**Kick-off: remote-controlled parking space lock**

Owners of private bays keep finding strangers parked in them. We want a battery-powered barrier lock that is anchored in the bay. It blocks the bay on a radio command, then lies low enough for the owner to drive over. Plan for 20,000 a year.

**Raised and lowered**
- Raised: at least 300 mm high and 400 mm wide overall.
- Lowered: at most 90 mm high, within 550 x 450 mm of ground.
- Up or down in 6 s at most, in winds up to 12 m/s.
- At most 11 kg with cells, so that one person can carry and fit it.

**Abuse**
- Pushed by a bumper from either side, the barrier gives way down to the ground, at no more than 60 N at its top edge. It then sounds an alarm and sets itself upright, with no parts to replace.
- With flat cells it can be moved by hand.
- Lowered, it bears a car's wheel (4.5 kN) anywhere. Its housing also bears a van's wheel (12.5 kN) and a tyre's horizontal push of 2.5 kN.

**Power and radio**
- There is no mains in the bay. It runs on ordinary shop-bought cells, and a set lasts nine months at ten moves a day.
- The fob works from 10 m.

**Site**
- Outdoors, with rain, puddles and road salt, -25 to 50 °C. Electrics to IP67.
- It stands on flat concrete, held by M8 expansion anchors in holes 12 mm wide and 50 mm deep. There is no digging. Nobody without the key may reach the anchors or the cells.

**Our means**
We are a metal-goods firm with machining, welding, press and paint shops. We have regular suppliers of castings, mouldings, extrusions, forgings, rubber, springs, powder-metal parts, wire goods, electronics and standard components.

## Design

**A barrier that lies round its own housing**

A sinking bollard needs a pit, which the site rules out. A single folding post isn't 400 mm wide. That leaves a U-shaped arm on a horizontal pivot.

The arm could lie on top of the housing or round it. The housing ends up 79 mm high and the arm is 36 mm thick, so on top they would make 115 mm against the 90 allowed. The arm therefore lies round three sides of the housing. It is 480 mm wide and reaches 309 mm from a pivot 36 mm above the ground, so it stands 345 mm high. Lowered, it droops 4 degrees until the crossbar meets the ground. Upright is then 94 degrees away, and the full swing to the far side is 188.

**Wheels on the arm and on the housing**

A wheel on a lowered leg must not load the pivot. A channel-shaped shoe under each heel stands on the ground, 12 mm in front of the axis, and the crossbar lies on the ground at the other end. The leg spans about 242 mm between them. A 4.5 kN wheel at mid-span gives 4,500 x 242 / 4 = 272 N m. The welded box of 1.5 mm sheet has a section modulus of about 2,150 mm³, so it sees 127 MPa. The local stress at the outer shoulder is higher. I estimate 290 to 350 MPa for 5 kN, still to be tested, so the shells are S355 and not a soft drawing grade. On hollow ground, saddles 1 mm below the pivot stubs catch them.

For the housing, a plain flat roof is the obvious choice. Taken as a strip 280 mm wide on a 300 mm span, it must carry 12,500 x 300 / 4 = 940 N m. At 235 MPa that takes 9.3 mm of steel, or 6.2 kg over its 0.085 m², which breaks the mass limit. Instead the cover is drawn from 2 mm DC01, crowned and beaded. Three 2 mm channels are welded under it, and each stands over a 15 mm square tube on the base. One tube has 94 mm² of steel, so even alone under the wheel it sees 133 MPa.

**Giving way without breaking**

A shear pin would protect the drive, but it needs replacing after each knock. I use a friction clutch on the arm's shaft. Two disc springs press a gear wheel between two phenolic washers with 840 N, and a locknut sets the slip at 8 N m.

Breakaway is harsher. At a friction of 0.45 it takes 840 x 2 x 17.6 mm x 0.45 = 13.3 N m. A gearbox that bears 7 N m can't take that directly, so the wheel has 36 teeth and the pinion 18, and the motor's side sees 6.7 N m.

A white acetal cam sits on the shaft, on the arm's side of the clutch. Its two sector tracks face two reflective sensors, which tell down, on the way, upright and pushed over. The controller therefore knows where the arm really is, and drives it back. The model still shows the board bare, without sensors or software.

**Lifting on a few volts**

The arm's sheet, about 1.9 kg with its centre 0.17 m out, asks 3.2 N m. Through 2:1 that is 1.6 N m at the motor before friction, above the 1.5 N m at which a small 6 V worm gear motor is rated. A torsion spring round the shaft therefore gives 2.5 N m with the arm down. It still pushes with 1.3 N m at upright and just presses at full swing. The worm locks itself, so the arm stands without current.

At 6.5 rpm the motor turns the arm at 19.5 degrees a second, so 94 degrees take 4.8 s.

**Choosing the cells**

Ten moves at 0.85 A for 4.8 s use 11 mAh a day. An assumed 0.8 mA at idle uses 19 more. At 30 mAh a day, C cells of about 7 Ah last 230 days, short of nine months. D cells of about 12 Ah last 400. Four of them lie in two rows under the cover.

**Sealing two boxes and letting the shell drain**

A sealed cover would have to seal round both moving stubs and again after each change of cells. I let the steel shell drain and seal two ABS boxes inside it, one for the drive and one for the cells. Foam gaskets are squeezed from 4 to 2.5 mm, and moulded bosses set that gap. Lip seals close the shaft's exits and glands the battery lead's. A membrane vent lets the drive box breathe as it heats and cools. The battery box has its own, because alkaline cells can give off hydrogen and a tight box would hold it. ABS also lets the radio signal through, where a cast metal box would shut the aerial in.

**Keeping strangers out**

The cover hides all three anchors. A hook at its rear enters an eye on the base, and a key-operated cam lock holds the front down. Four lugs on the base stand inside the cover's wall and take a tyre's push, so the lock doesn't have to.

**What 20,000 a year pays for**

- The cover and arm shells are drawn, with large corner radii. One symmetric shell serves as top and bottom of the arm.
- The base, brackets, beams and shoes come from progressive dies, with bend radii of at least one thickness.
- The boxes, lids, cam and bushes are injection moulded. The boxes and lids get draft and even walls.
- The gears and clutch hub are pressed and sintered, with few levels and no undercuts.
- The C45 shaft and S235 stubs are turned and milled from bar.
- The motor, cam lock, seals, disc springs, locknut, glands, vents, weld studs and circlips are bought.

**Building it**

1. Weld and powder-coat the base, cover and arm.
2. Stack the clutch and set its slip.
3. On the bench, slide the shaft through drive box, cam and clutch. Add seals, spring, circlips and pivot brackets, then tilt the board in.
4. Screw both boxes to the base, let the brackets line up with the shaft, and tighten their nuts.
5. Bolt the arm on while it lies to the rear, and swing it forward, which winds the spring.
6. Fit the motor on its bracket and set the gear mesh. Wire up, insert the cells and close the lids.
7. Hook on the cover and lock it.

**Check against the brief**

- Raised size: met, 345 mm high and 480 mm wide overall. The arm narrows towards its top edge.
- Lowered size: met, 79 mm high on 480 x 370 mm.
- Mass: met, 9.5 kg with cells.
- Time: met in still air, 4.8 s at the motor's rated load. Against the wind or on weak cells the motor slows, so those cases are to be tested.
- Wind: met by calculation. At 12 m/s about 6.4 N acts 0.19 m up, or 1.2 N m. With the spring's 1.3 that is 1.25 N m at the motor plus friction, against 2.5 for short runs.
- Giving way: the force is met by calculation. The worst breakaway is (13.3 + 1.3) / 0.309 = 47 N at the top edge, and the arm reaches the ground both ways. On that assumed friction the gearbox has only 5% in hand, so its survival isn't shown. Sample clutches must be measured, and the slip set lower if they stick harder.
- Self-righting: the torque is met by calculation, but the sensors and software must still be added. From the far side the spring works against the lift, so the arm asks up to 3.4 N m and the motor gives 1.7 N m plus friction. That is above its continuous rating but within its short-run one.
- Alarm: to be tested through its membrane.
- Moving by hand: met, through the clutch, with at most (13.3 + 3.4) / 0.309 = 54 N.
- Car's wheel: to be tested. The arm may take a slight local set at the shoes and crossbar corners. If so, it needs thicker sheet or stiffeners there.
- Van's wheel on the housing: to be tested, both where the channels' webs sit on the tubes and towards the sides. On the arm, which a van may have to cross, it would dent the sheet. The buyer must say whether that matters; if so, the sheet must be thicker.
- Tyre's push: to be tested. I estimate 200 MPa in the front lugs at 3 kN.
- Cell life: to be tested, 400 days by calculation and less in frost. Yet the motor may need over 6 s well before the cells are empty, so the usable charge must be worked out. If it doesn't last nine months, the idle current must be cut. Ribs keep a reversed cell off the plus contacts, but nothing stops one at the spring's end. The other three would charge it until it leaks or bursts, so the controller must refuse such a set, a check that isn't in the model yet. When cells go in, it measures them before it starts motor or radio. Three new cells give at most 3 x 1.65 = 4.95 V and a reversed fourth only takes from that, while four new ones give over 6 V. Under 5.2 V the controller stays asleep on at most 10 µA, too little to harm the reversed cell. A half-used set that is put back in may be refused too.
- Radio range: to be tested. The aerial sits under a steel cover that is open mainly at the two stub slots. If 10 m isn't reached, the cover needs a plastic window.
- IP67 and temperature: to be tested, but the cells miss the -25 °C. Alkaline cells are usually rated only down to about -20 °C. Ordinary D cells go no lower, so before release the buyer must say whether the arm may be moved by hand in harder frost.
- Road salt: not shown. The zinc-plated spring lies in the wet shell, and must be stainless if it rusts in salt spray.
- Anchors and cells behind the key: met.
- Anchors' hold: still open. Each of the three takes 0.83 kN of the tyre's push in shear; their pull-out load must be worked out.

design.py (build123d, millimetres) builds the pieces and their assembly, and ends with product, the parts list, where each made piece names the folder of its shop programs. Its other words: bodies: what moves as one, the first standing still; joins: how the copies of a body hold; joints: a tree, each at 0 in the pose drawn; holds_by: the pair that keeps a setting, or hand, or load; flexible: thin and springy; couples: gears, screws, belts and cables; springs: their two ends; cables: drawn only; order: each copy with the way it comes from, and how far; show: about six seconds of the product at work; stands: false if it is held, hung or bolted down; mounted: what a wall, door or bench holds; carries: the load of its use; yearly: how many are made in a year; spec: the ratings, loads, sizes and flows of such a product; turn: leaves its place by turning. Part 1 of 2:

FILE: design.py
"""Remote-controlled parking space lock. The origin lies on the ground, under the middle of the pivot axis."""
import functools
import math

from build123d import *


def sin(angle):
    return math.sin(math.radians(angle))


def tan(angle):
    return math.tan(math.radians(angle))


def sag(radius, half_chord):
    return radius - math.sqrt(radius**2 - half_chord**2)


# Arm. An outline lists its right-hand corners as (x, y, radius).
AXIS_Z = 36
DROOP = 4  # the lowered crossbar lies on the ground
UPRIGHT, SWING = 90 + DROOP, 180 + 2 * DROOP
ARM_T, ARM_HALF, ARM_RIM = 1.5, 18, 9  # sheet; heights of ridge and outer wall over the seam
ARM_SLANT, ARM_EDGE_R, RIDGE_R, SEAM_GAP = 48, 5, 10, 0.1
ARM_VENT, VENT_X = 4, 214  # in each heel, for welding and to drain the raised arm
ARM_OUTER = dict(x=240, heel=20, knee=-196, front=-309, heel_r=6, r=45)
ARM_RIDGE = dict(x=208, heel=6, knee=-160, front=-254, heel_r=8, r=30)
ARM_INNER = dict(x=187, heel=60, knee=-154, front=-236, heel_r=6, r=42)
ARM_BEVEL = math.degrees(math.atan((ARM_HALF - ARM_RIM) / (ARM_RIDGE["front"] - ARM_OUTER["front"])))
REFLECTOR, REFLECTOR_AT = (204, 47, 0.5), 25.5  # its middle, down the bevel from the ridge
SHOE_X, SHOE_Y, SHOE_L, SHOE_SOLE = 213, -12, 42, 34.7  # a channel under each heel stands on the ground, so that a wheel on the lowered leg spares the pivot

# Base and cover
BASE_T, BASE_RIM, RELIEF, COUNTERSINK = 2.5, 1, 4, (3.9, 7)
COVER_T, COVER_TOP, CROWN_R, CROWN_Y, COAT = 2, 77, 2400, -88, 0.1
COVER_REAR, COVER_FRONT, REAR_R, FRONT_R = 59.5, -223, 570, 650
COVER_WALL = [(172, COVER_REAR - sag(REAR_R, 172), 45), (151.5, -135, 60), (147.5, -163, 30), (101, COVER_FRONT + sag(FRONT_R, 101), 25)]
COVER_BOWS = [REAR_R, 390, 0, 0, FRONT_R]
BEVEL, BEVEL_Z, SHOULDER_R, BROW_R = 27, 78, 8, 12
BEVEL_TOP, BEVEL_BOWS = [(131, 1, 6), (125, -126, 50), (81, -184.5, 2)], [530, 900, 0, 900]
BEAD_R, BEAD_H, BEAD_ROOT, RING_R, RIB_X, RIB_L = 5.3, 2.5, 2, 53.5, 78, 128
COVER_TILT, COVER_SLIDE, SLOT_RELIEF, STUB_GAP = 3, 5, 7, 1  # to come off, the cover is lifted in front, then pushed back off its hook
LUG_W, LUG_H, LUG_LEAN, LUG_PLAY, REAR_LUG = 40, 13, 7, 0.5, 11  # four lugs of the base stand inside the wall and take a tyre's push; the rear ones so many degrees round its bow
HOOK_T, HOOK_W, HOOK_Z, HOOK_H, HOOK_TIP, LATCH_PLAY = 2.5, 24, 12, 22, 40, 1
HOOK_Y = COVER_REAR - COVER_T - sag(REAR_R, HOOK_W / 2)
EYE_Y, EYE_W, EYE_H, EYE_SLOT = 43, 40, 42, (HOOK_W + 4, HOOK_T + 3 * LATCH_PLAY)  # so tall that the key won't turn while the hook lies on top
CATCH_X, CATCH_W, CATCH_H, CATCH_SLOT, CATCH_PLAY = 17, 22, 47, 31, 2  # the tongue only holds the front down
BEAM_T, BEAM_W, BEAM_Z, BEAM_GAP, BEAM_PITCH, BEAM_L = 2, 20, 63, 0.1, 54, (244, 282, 286)  # three channels under the crown take a wheel's load
BEAM_Y = [CROWN_Y + n * BEAM_PITCH for n in (-1, 0, 1)]
PILLAR_W, PILLAR_T, PILLAR_H, PILLAR_X = 15, 2, BEAM_Z - BASE_T - COAT, -24  # a square tube under each channel
ANCHORS, ANCHOR_HOLE = [(-148, -62), (148, -62), (60, -178)], 9  # for the M8 expansion anchors, which are packed loose like the keys and fobs
SPRUE_HOLE = 8  # under the middle of each box, so that the stub of its sprue stands free

# Cam lock for the standard 19 x 16 hole, and its cap
LOCK_Z, LOCK_D, LOCK_AF, LOCK_L, LOCK_HEAD, PLUG_D, SQUARE = 30, 19, 16, 19, (23, 3), 13, 7
TONGUE_T, TONGUE_W, TONGUE_L, TONGUE_Z = 3, 19, 24, -LOCK_L - 0.3
CATCH_Y = COVER_FRONT - TONGUE_Z + TONGUE_T / 2
CAP_T, CAP_SEAT, CAP_RING, CAP_CUP, CAP_X, CAP_STRAP = 1.5, 1.3, (27, 6), (31, 9), 58, 10

# Pivots
SHAFT_D, SHAFT_L, TANG, TANG_L, TANG_SCREW_X = 16, 296, 10, 24.5, 137.5
TANG_HOLE, TANG_SLOT, LAP_PLAY = 8.4, 3, 2.5  # slots and end play take up the scatter of the welded arm
STUB_D, STUB_X, STUB_L, STUB_BORE, CHAMFER = 30, SHAFT_L / 2 - TANG_L + LAP_PLAY, 68, (22, 24), 1
STUB_HOLE, STUB_POINT = STUB_D + 0.2, STUB_BORE[0] / 2 / tan(70)
BRACKET_T, BRACKET_X, BRACKET_L, BRACKET_W, SADDLE_Z = 3, 119, 43.5, 44, 30
BOLT, BOLT_FLANGE, BOLT_Y, BOLT_HOLE = (6, 14), (7.5, 0.8), 13.5, 8.5  # ISO 13918 weld studs; the holes' play lets each bracket line up with the seals
BOLTS = [(x * (BRACKET_X + BRACKET_L / 2), y * BOLT_Y) for x in (-1, 1) for y in (-1, 1)]
BUSH_D, BUSH_AF, BUSH_L, BUSH_FLANGE, BUSH_PLAY, BUSH_TIGHT = 20, 18.5, 4, (26, 1.5), 0.2, 0.1  # two flats keep it from turning when frost slackens the fit
GROOVE, CIRCLIP = (15.2, 1.1), (19.6, 1)  # DIN 471: a circlip inside each bush locates the shaft
GROOVE_X = BRACKET_X - BUSH_FLANGE[1] - 0.1 - GROOVE[1] / 2
PIN_D, PIN_L = 5, 26  # ISO 8752

# Lifting spring: 12.7 N mm a degree, 2.5 N m against the lowered arm's 3.2, and still pressing at full swing
WIRE, COIL_R, COIL_PITCH, COILS, WIRE_BEND_R, PRELOAD = 3, 11, 3.5, 16, 6, 195
SPRING_X, SPRING_PIN_X, SPRING_SEAT, SPRING_LEG, SPRING_END = -110.5, -47.5, 19.5, 9, 15
SPRING_TAIL = math.sqrt(SPRING_SEAT**2 - COIL_R**2)
SPRING_CLOCK = math.degrees(math.atan2(SPRING_TAIL, COIL_R))
SPRING_TURNS = COILS + (180 - SPRING_CLOCK + math.degrees(math.asin((PIN_D + WIRE) / 2 / math.hypot(COIL_R, SPRING_LEG)) - math.atan2(SPRING_LEG, COIL_R))) / 360

MODULE, WHEEL_TEETH, PINION_TEETH, BACKLASH = 1.5, 36, 18, 0.15
CENTRES, RATIO = MODULE * (WHEEL_TEETH + PINION_TEETH) / 2, WHEEL_TEETH / PINION_TEETH
WHEEL_X, WHEEL_W, PINION_W, PINION_HUB = 46, 10, 12, (18, 8)
CLUTCH_D, LINING_T, PLATE_T, DISC, LOCKNUT = 42, 2, 3, (56, 28.5, 1.5, 3.2), (42, 7)
HUB_D, HUB_AF, HUB_L, HUB_FLANGE, HUB_BORE, HUB_PITCH, HUB_THREAD = 28, 26, 31, 9, SHAFT_D + 0.1, 1.5, 12  # for a DIN 70852 nut
HUB_X = WHEEL_X + WHEEL_W + LINING_T
HUB_SCREW, HUB_SEAT = (5, HUB_FLANGE / 2), 20  # a screw through the flange into the shaft: size and place; its head's flat
PLATE_X = WHEEL_X - LINING_T - PLATE_T
LOCKNUT_X = PLATE_X - 2 * DISC[3] - LOCKNUT[1]
PINION_X = WHEEL_X - (PINION_W - WHEEL_W) / 2
SET_SCREW = PINION_W + PINION_HUB[1] / 2

# Worm gear motor and its bracket
MOTOR_X, GEARBOX, GEARBOX_NOSE, CAN = 68, (40, 58, 30), 18, (28, 36)
MOTOR_SHAFT, MOTOR_FLAT, MOTOR_BOSS = (8, 23), 3, 12
MOTOR_HOLES = [(x, y) for x in (-12, 12) for y in (9, -31)]
TERMINALS = [(x, GEARBOX_NOSE - GEARBOX[1] - CAN[1] - 2, GEARBOX[2] / 2) for x in (-9, 9)]
STUD, STUD_THREAD = (10, 10), (5, 7.5)  # tapped weld studs pass the box's floor, and the bracket is clamped on their steel
MOUNT_T, MOUNT_Z, MOUNT_Y, MOUNT_FOOT, MOUNT_HOLE = 2.5, BASE_T + STUD[1], (-24, -106), 34, 5.8  # the play of the holes sets the mesh
MOUNT_POSTS = [(42, -63), (55, -80), (42, -97)]
SLEEVE, COLLAR, O_RING, O_SEAT = (15.5, 11, STUD[1] - 0.1), (19.5, 4), (11, 2), (16, 1.5)  # round each stud, short of its top, and sealed on the base

# Position cam and board
CAM_X, CAM_R, CAM_WALL, TRACK_W, CAM_HUB, CAM_SCREW, CAM_SEAT = 6, 19, 2, 8, (22, 19), (4, 14), 10
TRACK_END = math.degrees(CAM_WALL / (2 * CAM_R - CAM_WALL))
DOWN_BAND, UPRIGHT_BAND = 4, 3  # degrees: down is read before the ground stops the arm, and the tracks overlap by more than their round ends and the motor's overrun
TRACKS = [(-1, DOWN_BAND, UPRIGHT + UPRIGHT_BAND), (1, UPRIGHT - UPRIGHT_BAND, SWING + 8)]  # side, and the lifts between which it faces its sensor
POST_Z, BOARD_X, BOARD_W, BOARD_Y, BOARD_T, BOARD_HOLE, BOARD_TILT = 12.5, 13, 40, (11, -118), 1.6, 3.2, 25
BOARD_POSTS = [(-15.5, -37), (15.5, -26), (-15.5, -113.5), (15.5, -113.5)]  # all clear of the shaft, so that the board comes out from under it
SUPPLY_PADS, MOTOR_PADS, BUZZER = [(-1.75, -110), (1.75, -110)], [(16, -103), (16, -100.5)], (11.8, -37.5)

# Sealed boxes
WALL, DRAFT, BOX_R, FLANGE_W, PILOT, EAR_L, ROOT_R = 2.5, 1, 4, 5, 2.9, 11.5, 0.7
GASKET_T, GASKET_GAP, LIP_T, LIP_H, FOOT_D, FOOT_H, POST_HOLE = 4, 2.5, 2, 20, 8, 14.6, 8.6
INSERT = (5, 4, 8)  # M4, brass, for the battery lid's screws
DRIVE = dict(x=46, y=-47.5, w=112, l=159, h=52, ears=(-72, -1, 70), boss=8, hole=PILOT, feet=[(44, 67), (44, -70), (-47, 71), (2, -70)])
BATTERY = dict(x=-74, y=-105.5, w=72, l=165, h=26, ears=(-52.5, 44.5), boss=10, hole=INSERT[0], feet=[(0, 66), (0, -48)])  # the cells stand half out of it
BATTERY_LID = BATTERY | dict(h=21, hole=4.7)  # deep and stiff; the uneven ears let it on one way only
SEAL, SEAL_BACK, HOOD_R, HOOD_GAP = (24, 7), 1.5, 30.5, 1  # DIN 3760 shaft seal 16 x 24 x 7
GLAND_HOLE, DRIVE_GLAND, BATTERY_GLAND = 12.4, (-33, 24), (-70.5, 13.5)  # M12 x 1.5 glands: along the wall, height
GLAND_SEAL, GLAND_GAP = (16, 12, 1.5), 1.2
DRIVE_VENT, BATTERY_VENT = (-11, 18), (-18, 13.5)  # M12 x 1.5 membrane vents low on the boxes' front walls, fixed like the glands
DUCT, MEMBRANE = (15, 10, 32), (19, 0.3)  # from the buzzer up through the lid: a quarter wave at 2.7 kHz
SOUND_AT = (BOARD_X + BUZZER[0] - DRIVE["x"], BUZZER[1] - DRIVE["y"])
CELL_D, CELL_L, CELL_X, CELL_Y, CELL_Z = 34.2, 61.5, 17.5, 9, 29  # IEC LR20 (D)
CELL_SPRING = dict(wire=0.9, outer=11, active_coils=4, free_length=18, fitted_length=9)  # 15 N on the longest cells, 8 N on the shortest
CLIP_WALL, CLIP_Z, CLIP_W, RIB_T, POLE_GUARD, SIGN = 3, 38, 58, 1.5, 0.8, (10, 2, 0.5)
CONTACT_T, CONTACT_W, CONTACT_R, CONTACT_GAP, CONTACT_FACE, CONTACT_BACK, TAG = 0.4, 14, 0.5, 3.3, 17, 10, 5
POLE_Y = CELL_L + CELL_SPRING["fitted_length"] / 2
CLIP_Y, TAG_HOLE = POLE_Y + CONTACT_T + CONTACT_GAP / 2, (0, -5, -CONTACT_BACK)

UP, DOWN = (Align.CENTER, Align.CENTER, Align.MIN), (Align.CENTER, Align.CENTER, Align.MAX)


def level(z, facing=1):
    return Plane((0, 0, z), x_dir=(1, 0, 0), z_dir=(0, 0, facing))


def outline(corners, bows=None, grow=0):
    """A face, symmetric about Y, from its right-hand corners and the radii of the sides between them (0: straight), grown all round."""
    ring = corners + [(-x, y, r) for x, y, r in corners[::-1]]
    bows = bows + bows[-2:0:-1] if bows else [0] * len(ring)
    with BuildSketch() as face:
        with BuildLine():
            for a, b, bow in zip(ring[-1:] + ring, ring, bows):
                RadiusArc(a[:2], b[:2], bow) if bow else Line(a[:2], b[:2])
        make_face()
        for x, y, r in ring:
            fillet(face.vertices().sort_by_distance((x, y, 0))[0], r)
    with BuildSketch() as grown:
        with BuildLine():
            for edge in face.edges():
                points = [edge @ k + (edge % k).cross(Vector(0, 0, grow)) for k in (0, 0.5, 1)]
                Line(points[::2]) if edge.geom_type == GeomType.LINE else ThreePointArc(points)
        make_face()
    return grown.sketch


def bent(points, thickness, radius):
    """The side view of a bent sheet whose middle runs through the points."""
    with BuildSketch() as side:
        with BuildLine():
            FilletPolyline(*points, radius=radius + thickness / 2)
        trace(line_width=thickness)
    return side.sketch


def flatted(d, across):
    with BuildSketch() as face:
        Circle(d / 2)
        Rectangle(across, d + 1, mode=Mode.INTERSECT)
    return face.sketch


def turned(*profile):
    """A solid of revolution about Z, from its (radius, z) corners."""
    with BuildPart() as piece:
        with BuildSketch(Plane.XZ):
            Polygon(*profile, align=None)
        revolve(axis=Axis.Z)
    return piece.part


def ring(outer, inner, height):
    return turned((inner / 2, 0), (outer / 2, 0), (outer / 2, height), (inner / 2, height))


@functools.cache
def plain_cover(inset, foot):
    """The cover before embossing, as a solid that stands on z = foot: its outside, or with an inset its inside."""
    with BuildPart() as form:
        with BuildSketch(level(foot)):
            add(outline(COVER_WALL, COVER_BOWS, -inset))
        extrude(amount=2 * COVER_TOP)
        with BuildSketch(level(foot)):
            add(outline(BEVEL_TOP, BEVEL_BOWS, (BEVEL_Z - foot) / tan(BEVEL) - inset / sin(BEVEL)))
        with BuildSketch(level(BEVEL_Z - inset)):
            add(outline(BEVEL_TOP, BEVEL_BOWS, -inset * tan(BEVEL / 2)))
        loft(ruled=True, mode=Mode.INTERSECT)
        with Locations((0, CROWN_Y, COVER_TOP - CROWN_R)):
            Sphere(CROWN_R - inset, rotation=(90, 0, 0), mode=Mode.INTERSECT)
        fillet(form.faces().filter_by(GeomType.SPHERE).edges(), BROW_R - inset)
        walls = form.faces().filter_by(lambda face: abs(face.normal_at().Z) < 1e-6)
        fillet(walls.edges().filter_by(lambda edge: edge.bounding_box().min.Z > AXIS_Z), SHOULDER_R - inset)
    return form.part


@functools.cache
def cover_form(inset, foot):
    with BuildPart() as form:
        add(plain_cover(inset, foot))
        bead_z = lambda r: COVER_TOP + BEAD_H - BEAD_R - sag(CROWN_R, r)
        with Locations((0, CROWN_Y, bead_z(RING_R))):
            Torus(RING_R, BEAD_R - inset)
        for x in (-RIB_X, RIB_X):
            axis = Axis((x, CROWN_Y, bead_z(math.hypot(x, RIB_L / 3))), (0, 1, 0))
            with BuildSketch(Plane(axis.position, x_dir=(0, 1, 0), z_dir=(1, 0, 0))):
                SlotCenterToCenter(RIB_L, 2 * (BEAD_R - inset))
                split(bisect_by=Plane.XZ)
            revolve(axis=axis)
        crown = form.faces().filter_by(GeomType.SPHERE).sort_by(SortBy.AREA)[-2:]
        fillet([*crown[0].edges(), *(edge for wire in crown[1].inner_wires() for edge in wire.edges())], BEAD_ROOT + inset)
    return form.part


def stub_slot():
    """The opening in each side wall, in (y, z)."""
    with BuildSketch() as slot:
        with Locations((-SLOT_RELIEF / 2, 0)):
            RectangleRounded(STUB_D + SLOT_RELIEF + 2 * STUB_GAP, 2 * AXIS_Z + STUB_D + 2 * STUB_GAP, STUB_D / 2 + STUB_GAP)
    return slot.sketch


def lock_hole():
    return flatted(LOCK_D + 0.2, LOCK_AF + 0.2)


def make_cover():
    with BuildPart() as cover:
        add(cover_form(0, BASE_T + COAT))
        add(cover_form(COVER_T, 0), mode=Mode.SUBTRACT)
        with BuildSketch(Plane.YZ):
            add(stub_slot())
        extrude(amount=ARM_INNER["x"], both=True, mode=Mode.SUBTRACT)
        with BuildSketch(Plane.XZ.offset(-COVER_FRONT)), Locations((0, LOCK_Z)):
            add(lock_hole())
        extrude(amount=2 * COVER_T, both=True, mode=Mode.SUBTRACT)
    return cover.part


def channel_web(length):
    """The web and bends of a channel along X, which opens upward."""
    mid, half = BEAM_T / 2, (BEAM_W - BEAM_T) / 2
    with BuildPart() as web:
        with BuildSketch(Plane.YZ):
            add(bent([(-half, 2 * BEAM_T + mid), (-half, mid), (half, mid), (half, 2 * BEAM_T + mid)], BEAM_T, BEAM_T))
        extrude(amount=length / 2, both=True)
    return web.part


def beam(n):
    """A channel whose flanges are cut to the inside of crown and bevel."""
    mid, half, tangent, end = BEAM_T / 2, (BEAM_W - BEAM_T) / 2, 2 * BEAM_T, BEAM_L[n] / 2
    inside = Pos(0, -BEAM_Y[n], -BEAM_Z - BEAM_GAP) * plain_cover(COVER_T, 0)
    roof = lambda x, y: max(hit.Z for hit, _ in inside.find_intersection_points(Axis((x, y, 0), (0, 0, 1))))
    with BuildPart() as channel:
        add(channel_web(BEAM_L[n]))
        for y in (-half, half):
            with BuildSketch(Plane.XZ.offset(-y)):
                with BuildLine():
                    top = Spline(*[(x, min(roof(x, y - mid), roof(x, y + mid))) for x in (end * sin(angle) for angle in range(-90, 91, 6))])
                    Polyline(top @ 0, (-end, tangent), (end, tangent), top @ 1)
                make_face()
            extrude(amount=mid, both=True)
    return channel.part


def make_front_beam():
    return beam(0)


def make_middle_beam():
    return beam(1)


def make_rear_beam():
    return beam(2)


def make_cover_hook():
    reach = HOOK_Y - HOOK_TIP
    with BuildPart() as hook:
        with BuildSketch(Plane.YZ):
            add(bent([(-reach, HOOK_T / 2), (-HOOK_T / 2, HOOK_T / 2), (-HOOK_T / 2, HOOK_H)], HOOK_T, HOOK_T))
        extrude(amount=HOOK_W / 2, both=True)
        chamfer(hook.edges().filter_by(Axis.Z).group_by(Axis.Y)[0], HOOK_T)  # leads into the eye
        fillet(hook.edges().filter_by(Axis.Y).group_by(Axis.Z)[-1], HOOK_T)
    return hook.part


def lug_seats():
    """On the cover's outside, at its slanted front walls and near its rear corners; Y points outward."""
    (ax, ay, _), (bx, by, _) = COVER_WALL[2:]
    chord = REAR_R - sag(REAR_R, LUG_W / 2)
    right = [((ax + bx) / 2, (ay + by) / 2, math.degrees(math.atan2(by - ay, bx - ax))), (chord * sin(REAR_LUG), COVER_REAR - REAR_R + chord * sin(90 - REAR_LUG), -REAR_LUG)]
    return [Location((side * x, y, 0), side * turn) for x, y, turn in right for side in (-1, 1)]

def make_base():
    mid, root, window = BASE_T / 2, 2.5 * BASE_T, CATCH_H + 2 * RELIEF
    lug_y = -COVER_T - LUG_PLAY - 2 * BASE_T + 1.5 * BASE_T * tan(45 + LUG_LEAN / 2)  # it leans inward to lead the cover on, and bears at its bend
    with BuildPart() as lug:
        with BuildSketch(Plane.YZ):
            add(bent([(lug_y - root, mid), (lug_y, mid), (lug_y - (LUG_H - mid) * tan(LUG_LEAN), LUG_H)], BASE_T, BASE_T))
        extrude(amount=LUG_W / 2, both=True)
        fillet(lug.edges().filter_by(lambda edge: edge.length < 2 * BASE_T).group_by(Axis.Z)[-1], BASE_T)
    with BuildPart() as base:
        with BuildSketch() as plate:
            add(outline(COVER_WALL, COVER_BOWS, BASE_RIM))
            for seat, width in [(Pos(0, EYE_Y), EYE_W), *[(seat * Pos(0, lug_y), LUG_W) for seat in lug_seats()]]:
                with Locations(seat * Pos(0, -root)):
                    Rectangle(width + 2 * RELIEF, EYE_H, align=(Align.CENTER, Align.MIN), mode=Mode.SUBTRACT)
                fillet(plate.vertices(Select.LAST), 0.6 * BASE_T)
            with Locations((CATCH_X + root - window / 2, CATCH_Y)):
                RectangleRounded(window, CATCH_W + 2 * RELIEF, RELIEF / 2, mode=Mode.SUBTRACT)
            with Locations(*ANCHORS):
                Circle(ANCHOR_HOLE / 2, mode=Mode.SUBTRACT)
            with Locations(*[(box["x"], box["y"]) for box in (DRIVE, BATTERY)]):
                Circle(SPRUE_HOLE / 2, mode=Mode.SUBTRACT)
        extrude(amount=BASE_T)
        with Locations(level(0, -1)), Locations(*[(x, -y) for x, y in BOX_SCREWS]):
            CounterSinkHole(COUNTERSINK[0] / 2, COUNTERSINK[1] / 2, BASE_T, 90)

        # The eye takes the cover's hook, the catch the lock's tongue.
        with BuildSketch(Plane.YZ):
            add(bent([(EYE_Y - root, mid), (EYE_Y, mid), (EYE_Y, EYE_H)], BASE_T, BASE_T))
        extrude(amount=EYE_W / 2, both=True)
        fillet(base.edges().filter_by(Axis.Y).group_by(Axis.Z)[-1], RELIEF)
        with BuildSketch(Plane.XZ.offset(-EYE_Y)), Locations((0, HOOK_Z - LATCH_PLAY + EYE_SLOT[1] / 2)):
            RectangleRounded(*EYE_SLOT, mid)
        extrude(amount=BASE_T, both=True, mode=Mode.SUBTRACT)
        with BuildSketch(Plane.XZ.offset(-CATCH_Y)):
            add(bent([(CATCH_X + root, mid), (CATCH_X, mid), (CATCH_X, CATCH_H)], BASE_T, BASE_T))
        extrude(amount=CATCH_W / 2, both=True)
        fillet(base.edges().filter_by(Axis.X).group_by(Axis.Z)[-1], RELIEF)
        with BuildSketch(Plane.YZ.offset(CATCH_X)), Locations((CATCH_Y, LOCK_Z + TONGUE_W / 2 + LATCH_PLAY - CATCH_SLOT / 2)):
            RectangleRounded(TONGUE_T + 2 * CATCH_PLAY, CATCH_SLOT, mid)
        extrude(amount=BASE_T, both=True, mode=Mode.SUBTRACT)
        with Locations(*lug_seats()):
            add(lug.part)
    return base.part

def make_pillar():
    with BuildPart() as pillar:
        with BuildSketch():
            RectangleRounded(PILLAR_W, PILLAR_W, 2 * PILLAR_T)
            offset(amount=-PILLAR_T, mode=Mode.SUBTRACT)
        extrude(amount=PILLAR_H)
    return pillar.part


def make_pivot_bracket():
    """The inner leg carries the bush; the outer one is a saddle under the stub."""
    mid, axis = BRACKET_T / 2, AXIS_Z - BASE_T
    with BuildPart() as bracket:
        with BuildSketch(Plane.XZ):
            add(bent([(mid, axis + BRACKET_W / 2), (mid, mid), (BRACKET_L - mid, mid), (BRACKET_L - mid, SADDLE_Z - BASE_T)], BRACKET_T, BRACKET_T))
        extrude(amount=BRACKET_W / 2, both=True)
        fillet(bracket.edges().filter_by(Axis.X).group_by(Axis.Z)[-1], BUSH_D)
        with BuildSketch(Plane.YZ):
            with Locations((0, axis)):
                add(flatted(BUSH_D, BUSH_AF))
            with Locations((0, axis - SPRING_SEAT)):
                Circle(WIRE / 2 + 0.2)
        extrude(amount=BRACKET_T, mode=Mode.SUBTRACT)
        with BuildSketch(Plane.YZ.offset(BRACKET_L)), Locations((0, axis)):
            Circle(STUB_D / 2 + STUB_GAP)
        extrude(amount=-BRACKET_T, mode=Mode.SUBTRACT)
        fillet(bracket.edges().filter_by(Axis.X).filter_by_position(Axis.X, BRACKET_L / 2, BRACKET_L).group_by(Axis.Z)[-1], BRACKET_T / 2)
        with Locations((BRACKET_L / 2, 0, BRACKET_T)), GridLocations(0, 2 * BOLT_Y, 1, 2):
            Hole(BOLT_HOLE / 2, BRACKET_T)
    return bracket.part


def arm_outline(x, heel, knee, front, heel_r, r, grow=0):
    return outline([(x, heel, heel_r), (x, knee, r), (x - (knee - front) / tan(ARM_SLANT), front, r)], grow=grow)


def arm_plan(grow):
    with BuildSketch() as plan:
        add(arm_outline(**ARM_OUTER, grow=grow))
        add(arm_outline(**ARM_INNER, grow=-grow), mode=Mode.SUBTRACT)
        fillet(plan.vertices().group_by(Axis.Y)[-1].sort_by(Axis.X)[1:3], ARM_INNER["heel_r"] + grow)
    return plan.sketch


@functools.cache
def arm_form(inset, foot):
    """Half of the arm as a solid that stands on z = foot: its outside, or with an inset its inside."""
    eaves = {size: ARM_RIDGE[size] + 3 * (ARM_OUTER[size] - ARM_RIDGE[size]) for size in ARM_RIDGE} | {"heel_r": 30}
    with BuildPart() as form:
        with BuildSketch(level(ARM_HALF - 3 * (ARM_HALF - ARM_RIM) - inset)):
            add(arm_outline(**eaves, grow=-inset / 5))
        with BuildSketch(level(ARM_HALF - inset)):
            add(arm_outline(**ARM_RIDGE, grow=-inset / 5))
        loft(ruled=True)
        fillet(form.edges().group_by(Axis.Z)[-1], RIDGE_R - inset)
        with BuildSketch(level(foot)):
            add(arm_plan(-inset))
        extrude(amount=2 * ARM_HALF, mode=Mode.INTERSECT)
        walls = form.faces().filter_by(lambda face: abs(face.normal_at().Z) < 1e-6)
        fillet(walls.edges().filter_by(lambda edge: edge.bounding_box().min.Z > foot + 1), ARM_EDGE_R - inset)
    return form.part


def make_arm_shell():
    with BuildPart() as shell:
        add(arm_form(0, SEAM_GAP / 2))
        add(arm_form(ARM_T, -ARM_T), mode=Mode.SUBTRACT)
        Cylinder(STUB_HOLE / 2, 2 * (STUB_X + STUB_L + 1), rotation=(0, 90, 0), mode=Mode.SUBTRACT)
        with Locations((0, ARM_OUTER["heel"])), GridLocations(2 * VENT_X, 0, 2, 1):
            Cylinder(ARM_VENT / 2, 4 * ARM_T, rotation=(90, 0, 0), mode=Mode.SUBTRACT)
    return shell.part


def make_heel_shoe():
    """A channel whose flanges are cut to the underside of the leg; X points outward."""
    mid, half, tangent, end = BEAM_T / 2, (BEAM_W - BEAM_T) / 2, 2 * BEAM_T, SHOE_L / 2
    ridge, low = ARM_RIDGE["x"] - SHOE_X, SHOE_SOLE - ARM_HALF - BEAM_GAP
    high = low + (end - ridge) * (ARM_HALF - ARM_RIM) / (ARM_OUTER["x"] - ARM_RIDGE["x"])
    with BuildPart() as shoe:
        add(channel_web(SHOE_L))
        for y in (-half, half):
            with BuildSketch(Plane.XZ.offset(y)):
                Polygon((-end, tangent), (end, tangent), (end, high), (ridge, low), (-end, low), align=None)
            extrude(amount=mid, both=True)
    return shoe.part


def make_reflector():
    with BuildPart() as film:
        with BuildSketch():
            RectangleRounded(*REFLECTOR[:2], 0.5)
        extrude(amount=REFLECTOR[2])
    return film.part


def make_pivot_stub():
    with BuildPart() as stub:
        Cylinder(STUB_D / 2, STUB_L, align=UP)
        chamfer(stub.edges().filter_by(GeomType.CIRCLE), CHAMFER)
        bottom = STUB_L - STUB_BORE[1]
        add(turned((0, STUB_L), (STUB_BORE[0] / 2, STUB_L), (STUB_BORE[0] / 2, bottom), (0, bottom - STUB_POINT)), mode=Mode.SUBTRACT)
        with Locations((0, -TANG / 2, 0)):
            Box(STUB_D, STUB_D, TANG_L, align=(Align.CENTER, Align.MIN, Align.MIN), mode=Mode.SUBTRACT)
        with Locations((0, 0, TANG_SCREW_X - STUB_X)):
            Cylinder(8 / 2, STUB_D, rotation=(90, 0, 0), mode=Mode.SUBTRACT)  # M8
    return stub.part


def make_shaft():
    with BuildPart() as shaft:
        Cylinder(SHAFT_D / 2, SHAFT_L)
        chamfer(shaft.edges().filter_by(GeomType.CIRCLE), CHAMFER)
        with Locations(*[(0, y * (TANG + SHAFT_D) / 2, z * (SHAFT_L - TANG_L) / 2) for y in (-1, 1) for z in (-1, 1)]):
            Box(SHAFT_D, SHAFT_D, TANG_L, mode=Mode.SUBTRACT)
        with BuildSketch(Plane.XZ), GridLocations(0, 2 * TANG_SCREW_X, 1, 2):
            SlotCenterToCenter(TANG_SLOT, TANG_HOLE, rotation=90)
        extrude(amount=TANG, both=True, mode=Mode.SUBTRACT)
        with Locations(*[(0, 0, side * GROOVE_X - GROOVE[1] / 2) for side in (-1, 1)]):
            add(ring(2 * SHAFT_D, *GROOVE), mode=Mode.SUBTRACT)
        for d, z in [(PIN_D, SPRING_PIN_X), *SHAFT_TAPS]:
            with Locations((0, 0, z)):
                Cylinder(d / 2, 2 * SHAFT_D, rotation=(0, 90, 0), mode=Mode.SUBTRACT)
    return shaft.part


def make_bush():
    bore, seat, (flange, thick) = (SHAFT_D + BUSH_PLAY) / 2, (BUSH_D + BUSH_TIGHT) / 2, BUSH_FLANGE
    with BuildPart() as bush:
        add(turned((bore, -BUSH_L), (seat - 0.4, -BUSH_L), (seat, -BRACKET_T), (seat, 0), (flange / 2, 0), (flange / 2, thick), (bore, thick)))
        with GridLocations(0, BUSH_AF - BUSH_PLAY + BUSH_D, 1, 2):
            Box(BUSH_D, BUSH_D, BUSH_L, align=DOWN, mode=Mode.SUBTRACT)
    return bush.part


def spring_path():
    """The tail that hooks into the bracket, the coil, and the leg that bears on the shaft's pin."""
    coil = Edge.make_helix(COIL_PITCH, COIL_PITCH * SPRING_TURNS, COIL_R)
    turns = [coil.trim(k / COILS / 2, (k + 1) / COILS / 2) for k in range(2 * COILS)]
    legs, tips = [], []
    for end, way, length in ((0, -1, SPRING_TAIL), (1, 1, SPRING_LEG)):
        out, along = Vector(0, way).rotate(Axis.Z, end * 360 * SPRING_TURNS), Vector(0, 0, way)
        corner = coil @ end + out * length
        start, stop, tip = corner - out * WIRE_BEND_R, corner + along * WIRE_BEND_R, corner + along * SPRING_END
        legs += [Edge.make_spline([coil @ end, start], [coil % end * way, out]), Edge.make_tangent_arc(start, out, stop), Edge.make_line(stop, tip)]
        tips.append(tip)
    return Wire([*turns, *legs]), *tips


def make_lifting_spring():
    path, start, _ = spring_path()
    with BuildPart() as spring:
        with BuildSketch(Plane(start)):
            Circle(WIRE / 2)
        sweep(path=path, clean=False)
    return spring.part


def gear_face(teeth):
    """Involute teeth of 20 degrees, one of them on +X."""
    pitch = MODULE * teeth / 2
    base, root, tip = pitch * sin(70), pitch - 1.25 * MODULE, pitch + MODULE
    roll = lambda r: math.tan(math.acos(base / r)) - math.acos(base / r)
    half = lambda r: math.degrees((math.pi * MODULE / 2 - BACKLASH / 2) / (2 * pitch) + roll(pitch) - roll(max(r, base)))
    at = lambda r, angle: Vector(r, 0).rotate(Axis.Z, angle)
    foot, step = pitch - MODULE, 360 / teeth
    radii = [foot + (tip - foot) * k / 4 for k in range(5)]
    with BuildSketch() as face:
        with BuildLine():
            for mid in (k * step for k in range(teeth)):
                Spline(*[at(r, mid - half(r)) for r in radii])
                ThreePointArc(at(tip, mid - half(tip)), at(tip, mid), at(tip, mid + half(tip)))
                Spline(*[at(r, mid + half(r)) for r in radii[::-1]])
                ThreePointArc(at(foot, mid + half(foot)), at(root, mid + step / 2), at(foot, mid + step - half(foot)))
        make_face()
    return face.sketch


def d_face(play=0):
    """The motor's shaft, its flat toward -X."""
    with BuildSketch() as face:
        Circle(MOTOR_SHAFT[0] / 2 + play)
        with Locations((-MOTOR_FLAT - play, 0)):
            Rectangle(MOTOR_SHAFT[0], MOTOR_SHAFT[0], align=(Align.MAX, Align.CENTER), mode=Mode.SUBTRACT)
    return face.sketch


def make_gear_wheel():
    with BuildPart() as wheel:
        with BuildSketch():
            add(gear_face(WHEEL_TEETH))
            Circle(HUB_D / 2 + 0.07, mode=Mode.SUBTRACT)
        extrude(amount=WHEEL_W)
    return wheel.part


def make_pinion(drilled=True):
    with BuildPart() as pinion:
        with BuildSketch():
            add(gear_face(PINION_TEETH))
        extrude(amount=PINION_W)
        Cylinder(PINION_HUB[0] / 2, PINION_W + PINION_HUB[1], align=UP)
        fillet(pinion.faces().filter_by(Plane.XY).sort_by(Axis.Z)[1].inner_wires()[0].edges(), ROOT_R)
        with BuildSketch():
            add(d_face(0.06))
        extrude(amount=PINION_W + PINION_HUB[1], mode=Mode.SUBTRACT)
        if drilled:
            with Locations((0, 0, SET_SCREW)):
                Cylinder(4 / 2, PINION_HUB[0], rotation=(0, -90, 0), align=UP, mode=Mode.SUBTRACT)  # M4
    return pinion.part


def make_clutch_hub(machined=True):
    with BuildPart() as hub:
        with BuildSketch():
            add(flatted(HUB_D, HUB_AF))
        extrude(amount=-HUB_L)
        with BuildSketch():
            Circle(CLUTCH_D / 2)
            split(bisect_by=Plane.YZ.offset(-HUB_SEAT))
        extrude(amount=HUB_FLANGE)
        Cylinder(HUB_BORE / 2, 2 * HUB_L, mode=Mode.SUBTRACT)
        if machined:
            add(turned((HUB_D / 2 - CHAMFER, -HUB_L), (HUB_D / 2 + CHAMFER, -HUB_L), (HUB_D / 2 + CHAMFER, 2 * CHAMFER - HUB_L)), mode=Mode.SUBTRACT)
            with Locations((0, 0, HUB_SCREW[1])):
                Cylinder(HUB_SCREW[0] / 2 + 0.05, CLUTCH_D, rotation=(0, -90, 0), align=UP, mode=Mode.SUBTRACT)
    return hub.part


def make_friction_washer():
    return ring(CLUTCH_D, HUB_D + 0.4, LINING_T)


def make_pressure_plate():
    with BuildPart() as plate:
        with BuildSketch():
            Circle(CLUTCH_D / 2)
            add(flatted(HUB_D + 0.2, HUB_AF + 0.2), mode=Mode.SUBTRACT)
        extrude(amount=PLATE_T)
    return plate.part


def make_position_cam(drilled=True):
    """A sector track on each side of the web: together they tell down, on the way, upright and pushed over."""
    with BuildPart() as cam:
        add(boss(*CAM_HUB))
        split(bisect_by=Plane((-CAM_SEAT, 0, CAM_SCREW[1] - CAM_SCREW[0]), z_dir=(1, 0, -tan(0.6))))  # a flat for the screw's head
        Cylinder(CAM_R + 0.5, CAM_WALL)
        for side, start, end in TRACKS:
            with BuildSketch(level(side * CAM_WALL / 2, side)):
                first, last = sorted((side * start, side * end))
                SlotArc(Edge.make_circle(CAM_R - CAM_WALL / 2, start_angle=first + TRACK_END, end_angle=last - TRACK_END), CAM_WALL)
            extrude(amount=TRACK_W, taper=DRAFT)
            fillet(cam.edges(Select.LAST).filter_by_position(Axis.Z, -CAM_WALL, CAM_WALL), ROOT_R / 2)
        bore = SHAFT_D / 2 + 0.05
        fillet(cam.faces().filter_by(Plane.XY).group_by(Axis.Z)[2].edges().filter_by(lambda edge: (edge @ 0).length < CAM_HUB[0] / 2 + 1), ROOT_R)
        add(turned((0, -CAM_WALL / 2), (bore, -CAM_WALL / 2), (bore + 0.2, CAM_HUB[1]), (0, CAM_HUB[1])), mode=Mode.SUBTRACT)
        if drilled:
            with Locations((0, 0, CAM_SCREW[1])):
                Cylinder(CAM_SCREW[0] / 2 + 0.05, CAM_HUB[0], rotation=(0, -90, 0), align=UP, mode=Mode.SUBTRACT)
    return cam.part


def make_motor_bracket():
    """The origin lies under the motor's shaft, in the plane of its face."""
    mid, axis = MOUNT_T / 2, AXIS_Z - MOUNT_Z
    with BuildPart() as bracket:
        with BuildSketch(Plane.XZ.offset(-MOUNT_Y[0] - CENTRES)):
            add(bent([(-MOUNT_FOOT, mid), (-mid, mid), (-mid, axis + GEARBOX[0] / 2)], MOUNT_T, MOUNT_T))
        extrude(amount=MOUNT_Y[0] - MOUNT_Y[1])
        fillet(bracket.edges().filter_by(Axis.X).group_by(Axis.Z)[-1] + bracket.edges().filter_by(Axis.Z).group_by(Axis.X)[0], 2 * MOUNT_T)
        with BuildSketch(Plane.YZ), Locations((0, axis)):
            Circle(MOTOR_BOSS / 2 + 0.1)
            with Locations(*[(y, x) for x, y in MOTOR_HOLES]):
                Circle(4.5 / 2)
        extrude(amount=-MOUNT_T, mode=Mode.SUBTRACT)
        with Locations(*[(x - MOTOR_X, y + CENTRES, MOUNT_T) for x, y in MOUNT_POSTS]):
            Hole(MOUNT_HOLE / 2, MOUNT_T)
    return bracket.part


def make_control_board():
    with BuildPart() as board:
        with BuildSketch():
            with Locations((0, sum(BOARD_Y) / 2)):
                Rectangle(BOARD_W, BOARD_Y[0] - BOARD_Y[1])
            with Locations(*BOARD_POSTS):
                Circle(BOARD_HOLE / 2, mode=Mode.SUBTRACT)
        extrude(amount=BOARD_T)
    return board.part


def box_plan(box, grow=0):
    """The mouth of a box, grown all round."""
    with BuildSketch() as plan:
        RectangleRounded(box["w"] + 2 * grow, box["l"] + 2 * grow, BOX_R + grow)
    return plan.sketch


def ear_span(box):
    return box["w"] + 2 * FLANGE_W + box["boss"] + 1


def ears(box):
    return [(side * ear_span(box) / 2, y) for side in (-1, 1) for y in box["ears"]]


def flange_plan(box):
    with BuildSketch() as plan:
        add(box_plan(box, FLANGE_W))
        with Locations(*[(0, y) for y in box["ears"]]):
            SlotCenterToCenter(ear_span(box), box["boss"] + 1)
    return plan.sketch


def box_room(box, grow=0):
    """The drafted room in a box; grown by the wall, its outside."""
    with BuildPart() as room:
        with BuildSketch(level(box["h"], -1)):
            add(box_plan(box, grow))
        extrude(amount=box["h"] - WALL + grow, taper=DRAFT)
        fillet(room.edges().group_by(Axis.Z)[0], 1 + grow)
    return room.part


def boss(d, height, draft=DRAFT):
    return turned((0, 0), (d / 2, 0), (d / 2 - height * tan(draft), height), (0, height))


def pilot(d, depth):
    """A cored hole for a screw or an insert."""
    return boss(d, depth, 0.6)


def ear_holes(box):
    return [Location((x, y, box["h"] + GASKET_GAP), (180, 0, 0)) * pilot(box["hole"], EAR_L) for x, y in ears(box)]


def pan(box):
    """A shell with its sealing flange; a boss and a web stiffen each ear."""
    with BuildPart() as piece:
        add(box_room(box, WALL))
        with BuildSketch(level(box["h"] - WALL)):
            add(flange_plan(box))
        extrude(amount=WALL)
        with Locations(*[Location((x, y, box["h"] - WALL), (180, 0, 0)) for x, y in ears(box)]):
            add(boss(box["boss"], EAR_L - WALL - GASKET_GAP))
        with Locations(*[Location((0, y, box["h"] - WALL), (180, 0, 0)) for y in box["ears"]]):
            add(rib(RIB_T, EAR_L - WALL - GASKET_GAP - 0.5, ear_span(box)))
        add(box_room(box), mode=Mode.SUBTRACT)
    return piece.part


def tub(box):
    """A box with the bosses that set the gasket's squeeze, and blind feet for screws from below."""
    with BuildPart() as piece:
        add(pan(box))
        with Locations(level(box["h"])), Locations(*ears(box)):
            add(boss(box["boss"], GASKET_GAP))
        add(ear_holes(box), mode=Mode.SUBTRACT)
        with Locations(*box["feet"]):
            add(boss(FOOT_D, FOOT_H - BASE_T))
            add(pilot(PILOT, FOOT_H - BASE_T - 2), mode=Mode.SUBTRACT)
    return piece.part

def seal_seats():
    """On each side wall of the drive box, at the seal's back; Z points outward."""
    return [Plane((side * (DRIVE["w"] / 2 + SEAL_BACK), -DRIVE["y"], AXIS_Z - BASE_T), z_dir=(side, 0, 0)) for side in (-1, 1)]


def gland_seat(box, along, height, facing):
    """On the outside of a drafted wall; Z points outward."""
    out = WALL - (box["h"] - height) * tan(DRAFT)
    origin = (box["w"] / 2 + out, along, height) if facing[0] else (along, -box["l"] / 2 - out, height)
    normal = Vector(*facing, -tan(DRAFT))
    return Plane(origin, x_dir=Vector(facing[0] * tan(DRAFT), facing[1] * tan(DRAFT), 1), z_dir=normal)


DRIVE_PORT, BATTERY_PORT = gland_seat(DRIVE, *DRIVE_GLAND, (0, -1)), gland_seat(BATTERY, *BATTERY_GLAND, (1, 0))
VENT_PORT, CELL_VENT_PORT = gland_seat(DRIVE, *DRIVE_VENT, (0, -1)), gland_seat(BATTERY, *BATTERY_VENT, (0, -1))


def at_studs(shape):
    return [Pos(x - DRIVE["x"], y - DRIVE["y"]) * shape for x, y in MOUNT_POSTS]


def stud_holes():
    return at_studs(pilot(*SLEEVE[1:]) + boss(*O_SEAT))


def make_drive_box():
    with BuildPart() as box:
        add(tub(DRIVE))
        with Locations(*seal_seats()):
            add(boss(SEAL[0] + 2 * WALL, SEAL[1]))
            Cylinder(SEAL[0] / 2, SEAL[1], align=UP, mode=Mode.SUBTRACT)
            Cylinder(SHAFT_D / 2 + 1, 2 * WALL, mode=Mode.SUBTRACT)
        with Locations(*[(BOARD_X + x - DRIVE["x"], y - DRIVE["y"], WALL) for x, y in BOARD_POSTS]):
            add(boss(7, POST_Z - BASE_T - WALL))
            with Locations(level(POST_Z - BASE_T - WALL, -1)):
                add(pilot(2.4, POST_HOLE), mode=Mode.SUBTRACT)
        add(at_studs(boss(*SLEEVE[::2]) + boss(*COLLAR)))
        add(stud_holes(), mode=Mode.SUBTRACT)
        floor = box.faces().filter_by(Plane.XY).sort_by(SortBy.AREA)[-2]
        fillet([edge for wire in floor.inner_wires() for edge in wire.edges()], ROOT_R)
        with Locations(DRIVE_PORT.origin, VENT_PORT.origin):
            Cylinder(GLAND_HOLE / 2, 3 * WALL, rotation=(90, 0, 0), mode=Mode.SUBTRACT)
    return box.part


def rib(thick, height, length, draft=DRAFT, top_r=0.6):
    """A rib along X that stands on z = 0, with a rounded top."""
    root = thick / 2 + height * tan(draft)
    with BuildPart() as piece:
        with BuildSketch(Plane.YZ) as section:
            Polygon((-root, 0), (root, 0), (thick / 2, height), (-thick / 2, height), align=None)
            fillet(section.vertices().group_by(Axis.Y)[-1], top_r)
        extrude(amount=length / 2, both=True)
    return piece.part


def cell_rooms(play):
    with BuildPart() as rooms:
        with BuildSketch(Plane.XZ), Locations((-CELL_X, CELL_Z), (CELL_X, CELL_Z)):
            Circle(CELL_D / 2 + play)
        extrude(amount=BATTERY["l"], both=True)
    return rooms.part

def clip_wall():
    """The contacts hook over it. Ribs on its +Y side guide them, and keep a reversed cell's flat end off the plus contact."""
    wide, high, shoulder, reach = BATTERY["w"] + 1, CLIP_Z - WALL, BATTERY["h"] - WALL - 1, CLIP_Y - POLE_Y + POLE_GUARD + (CELL_Z - WALL) * tan(0.6)
    with BuildPart() as wall:
        add(rib(CLIP_WALL, high, wide, DRAFT / 2, ROOT_R / 2))
        with BuildSketch(Plane.XZ):
            Polygon((CLIP_W / 2 + 1, shoulder), (wide, shoulder), (wide, CLIP_Z), (CLIP_W / 2, CLIP_Z), align=None)
            mirror(about=Plane.YZ)
        extrude(amount=CLIP_WALL, both=True, mode=Mode.SUBTRACT)
        with BuildSketch(), GridLocations(2 * CELL_X, 0, 2, 1), GridLocations(CONTACT_W + 2.6, 0, 2, 1):
            Rectangle(RIB_T + 0.6, reach, align=(Align.CENTER, Align.MIN))
        extrude(amount=high - 1, taper=0.6)
    return wall.part


def make_battery_box():
    with BuildPart() as box:
        with Locations((0, CELL_Y, WALL)):
            with GridLocations(0, CELL_L / 2, 1, 4):
                add(rib(RIB_T, CELL_Z / 2, BATTERY["w"] + 1))  # cradles
        add(cell_rooms(0), mode=Mode.SUBTRACT)
        with Locations((0, CELL_Y, WALL)), PolarLocations(0, 2), Locations((0, -CLIP_Y)):
            add(clip_wall())
        add(tub(BATTERY))
        with BuildSketch(level(WALL)), Locations((0, CELL_Y)), PolarLocations(0, 2):  # plus and minus signs
            with Locations((CELL_X, 0)), GridLocations(0, 2 * (POLE_Y - SIGN[0]), 1, 2):
                Rectangle(*SIGN[:2])
            with Locations((CELL_X, SIGN[0] - POLE_Y)):
                Rectangle(*SIGN[:2], rotation=90)
        extrude(amount=SIGN[2])
        with Locations(CELL_VENT_PORT.origin):
            Cylinder(GLAND_HOLE / 2, 3 * WALL, rotation=(90, 0, 0), mode=Mode.SUBTRACT)
        with Locations(BATTERY_PORT.origin):
            Cylinder(GLAND_HOLE / 2, 3 * WALL, rotation=(0, 90, 0), mode=Mode.SUBTRACT)
    return box.part


def hood(grow):
    """The room over the clutch and the wheel, above the lid's underside."""
    left, right, r = LOCKNUT_X - DRIVE["x"] - HOOD_GAP - grow, HUB_X + HUB_FLANGE - DRIVE["x"] + HOOD_GAP + grow, HOOD_R + grow
    with BuildPart() as dome:
        with Locations((0, -DRIVE["y"], AXIS_Z - lid_z(DRIVE))):
            add(turned((0, left - r * tan(5)), (r, left), (r, right), (0, right + r * tan(5))), rotation=(0, 90, 0))
        fillet(dome.edges().filter_by(GeomType.CIRCLE), 1 + grow)
        split(bisect_by=Plane.XY)
    return dome.part


def lid_z(box):
    return BASE_T + box["h"] + GASKET_GAP


def make_drive_lid():
    """A plate on z = 0. Its deep lip keeps the gasket in place and stiffens it from screw to screw."""
    with BuildPart() as lid:
        with BuildSketch(level(0, -1)):
            add(box_plan(DRIVE, -0.2))
        extrude(amount=LIP_H, taper=DRAFT)
        with BuildSketch(level(-LIP_H)):
            add(box_plan(DRIVE, -0.2 - LIP_T))
        extrude(amount=LIP_H, taper=DRAFT, mode=Mode.SUBTRACT)
        with Locations((0, -DRIVE["y"], AXIS_Z - lid_z(DRIVE))):
            Cylinder(SHAFT_D / 2 + 1.5, DRIVE["w"], rotation=(0, 90, 0), mode=Mode.SUBTRACT)
        with BuildSketch():
            add(flange_plan(DRIVE))
            with Locations(*ears(DRIVE)):
                Circle(3.9 / 2, mode=Mode.SUBTRACT)
        extrude(amount=WALL)
        fillet(lid.faces().filter_by(Plane.XY).group_by(Axis.Z)[-2].sort_by(SortBy.AREA)[-1].edges(), ROOT_R)
        add(hood(WALL))
        add(hood(0), mode=Mode.SUBTRACT)
        with Locations(SOUND_AT):
            Cylinder(DUCT[1] / 2, WALL, align=UP, mode=Mode.SUBTRACT)
            add(boss(DUCT[0], DUCT[2]) - boss(DUCT[1], DUCT[2], -0.6), rotation=(180, 0, 0))
    return lid.part


def make_battery_lid():
    """A hood whose flange lies on z = 0. Its ribs keep cells and contacts down."""
    seat, roof = BATTERY["h"] + GASKET_GAP, BATTERY_LID["h"] - WALL
    deep = seat + roof - CLIP_Z - CONTACT_T - 0.2
    with BuildPart() as lid:
        with Locations(Location((0, CELL_Y, roof), (180, 0, 0))), GridLocations(0, CELL_L / 2, 1, 4):
            add(rib(RIB_T, deep, BATTERY["w"] + 1))
        add(Pos(0, 0, -seat) * cell_rooms(0.4), mode=Mode.SUBTRACT)
        with Locations(Location((0, CELL_Y, roof), (180, 0, 0))), GridLocations(0, 2 * CLIP_Y, 1, 2):
            add(rib(RIB_T, deep, BATTERY["w"] + 1))
        add(Location((0, 0, BATTERY_LID["h"]), (0, 180, 0)) * pan(BATTERY_LID))
        with Locations(level(EAR_L - GASKET_GAP)), Locations(*ears(BATTERY)):
            add(pilot(BATTERY_LID["hole"], EAR_L), rotation=(180, 0, 0), mode=Mode.SUBTRACT)
    return lid.part


def gasket(box):
    with BuildPart() as piece:
        with BuildSketch():
            add(box_plan(box, FLANGE_W))
            add(box_plan(box), mode=Mode.SUBTRACT)
        extrude(amount=GASKET_T)
    return piece.part


def make_drive_gasket():
    return gasket(DRIVE)


def make_battery_gasket():
    return gasket(BATTERY)


def contact(width, tag):
    """A rigid clip that hangs on the wall's top. Its face, toward +Y, lies on the wall, and takes a cell's plus pole or carries a spring."""
    leg, top = (CONTACT_GAP + CONTACT_T) / 2, CONTACT_T / 2
    tail = [(-leg - TAG, -CONTACT_BACK)] if tag else []
    with BuildPart() as clip:
        with BuildSketch(Plane.YZ):
            add(bent([*tail, (-leg, -CONTACT_BACK), (-leg, top), (leg, top), (leg, -CONTACT_FACE)], CONTACT_T, CONTACT_R))
        extrude(amount=width / 2, both=True)
    return clip.part


def make_end_contact():
    with BuildPart() as clip:
        add(contact(CONTACT_W, tag=True))
        with Locations(TAG_HOLE):
            Cylinder(0.75, 2 * CONTACT_T, mode=Mode.SUBTRACT)  # the wire is soldered in before the clip is fitted
    return clip.part


def make_bridge_contact():
    gap = 2 * CELL_X - CONTACT_W
    with BuildPart() as clip:
        add(contact(2 * CELL_X + CONTACT_W, tag=False))
        with BuildSketch(Plane.XZ):
            RectangleRounded(gap, CONTACT_BACK / 2, 1)
        extrude(amount=CLIP_WALL, mode=Mode.SUBTRACT)
        Box(gap, CELL_D, 2 * CELL_D, align=(Align.CENTER, Align.MIN, Align.CENTER), mode=Mode.SUBTRACT)
    return clip.part


def make_cell_spring():
    return ring(CELL_SPRING["outer"], CELL_SPRING["outer"] - 2 * CELL_SPRING["wire"], CELL_SPRING["fitted_length"])


def make_lock_tongue():
    with BuildPart() as tongue:
        with BuildSketch():
            SlotArc(Edge.make_line((0, 0), (TONGUE_L - TONGUE_W / 2, 0)), TONGUE_W)
            RectangleRounded(SQUARE + 0.15, SQUARE + 0.15, 1, mode=Mode.SUBTRACT)
        extrude(amount=-TONGUE_T)
    return tongue.part


def make_keyhole_cap():
    """A ring under the lock's head, a strap, and a cup with a pull tab that folds over the ring."""
    with BuildPart() as cap:
        with BuildSketch():
            SlotArc(Edge.make_line((0, 0), (CAP_X + CAP_CUP[0] / 2 + CAP_STRAP / 2, 0)), CAP_STRAP)
            with Locations((CAP_X, 0)):
                Circle(CAP_CUP[0] / 2 + 1)
        extrude(amount=CAP_T)
        Cylinder(CAP_RING[0] / 2, CAP_RING[1], align=UP)
        Cylinder(LOCK_D / 2, CAP_T, align=UP, mode=Mode.SUBTRACT)
        with Locations((0, 0, CAP_T)):
            Cylinder(LOCK_HEAD[0] / 2 + 0.25, CAP_RING[1], align=UP, mode=Mode.SUBTRACT)
        with Locations((CAP_X, 0, CAP_T)):
            add(ring(CAP_CUP[0], CAP_RING[0] - 0.4, CAP_CUP[1] - CAP_T))
    return cap.part


# Bought parts
def make_gear_motor():
    with BuildPart() as motor:
        with BuildSketch(), Locations((0, GEARBOX_NOSE - GEARBOX[1] / 2)):
            RectangleRounded(*GEARBOX[:2], 4)
        extrude(amount=GEARBOX[2])
        Cylinder(MOTOR_BOSS / 2, MOUNT_T, align=DOWN)
        with Locations((0, GEARBOX_NOSE - GEARBOX[1], GEARBOX[2] / 2)):
            Cylinder(CAN[0] / 2, CAN[1], rotation=(90, 0, 0), align=UP)
        with Locations(*TERMINALS):
            Box(0.5, 4, 3)
        Cylinder(MOTOR_SHAFT[0] / 2 + 0.03, 40, mode=Mode.SUBTRACT)
        with Locations(*MOTOR_HOLES):
            Cylinder(4 / 2, 8, align=UP, mode=Mode.SUBTRACT)
    return motor.part


def make_motor_shaft():
    with BuildPart() as shaft:
        with BuildSketch():
            add(d_face())
        extrude(amount=-MOTOR_SHAFT[1])
        with Locations((0, 0, -MOUNT_T)):
            Cylinder(MOTOR_SHAFT[0] / 2, 20 + MOUNT_T, align=UP)
    return shaft.part


def make_lock_body():
    with BuildPart() as body:
        with BuildSketch(level(CAP_SEAT)):
            add(flatted(LOCK_D, LOCK_AF))
        extrude(amount=-LOCK_L - CAP_SEAT)
        with Locations((0, 0, CAP_SEAT)):
            Cylinder(LOCK_HEAD[0] / 2, LOCK_HEAD[1], align=UP)
        chamfer(body.edges().group_by(Axis.Z)[-1], 1)
        Cylinder(PLUG_D / 2 + 0.05, 2 * LOCK_L, mode=Mode.SUBTRACT)
    return body.part


def make_lock_plug():
    face = CAP_SEAT + LOCK_HEAD[1]
    with BuildPart() as plug:
        add(turned((0, TONGUE_Z), (PLUG_D / 2, TONGUE_Z), (PLUG_D / 2, face), (0, face)))
        with BuildSketch(level(TONGUE_Z)):
            RectangleRounded(SQUARE, SQUARE, 1)
        extrude(amount=0.2 - TONGUE_T)
        with Locations((0, 0, TONGUE_Z)):
            Cylinder(4 / 2, 16, mode=Mode.SUBTRACT)
        with Locations((0, 0, face)):
            Box(2, 8, 12, align=DOWN, mode=Mode.SUBTRACT)  # keyway
    return plug.part


def hex_nut(d, across, height):
    with BuildPart() as nut:
        with BuildSketch():
            RegularPolygon(across / 2, 6, major_radius=False)
            Circle(d / 2, mode=Mode.SUBTRACT)
        extrude(amount=height)
    return nut.part


def make_locknut():
    with BuildPart() as nut:
        add(ring(LOCKNUT[0], HUB_D, LOCKNUT[1]))
        with PolarLocations(LOCKNUT[0] / 2, 4):
            Box(4, 5, 2 * LOCKNUT[1], mode=Mode.SUBTRACT)
    return nut.part


def make_disc_spring():
    outer, inner, thick, high = DISC[0] / 2, DISC[1] / 2, *DISC[2:]
    return turned((inner, 0), (inner + 0.5, 0), (outer, high - thick), (outer, high), (outer - 0.5, high), (inner, thick))
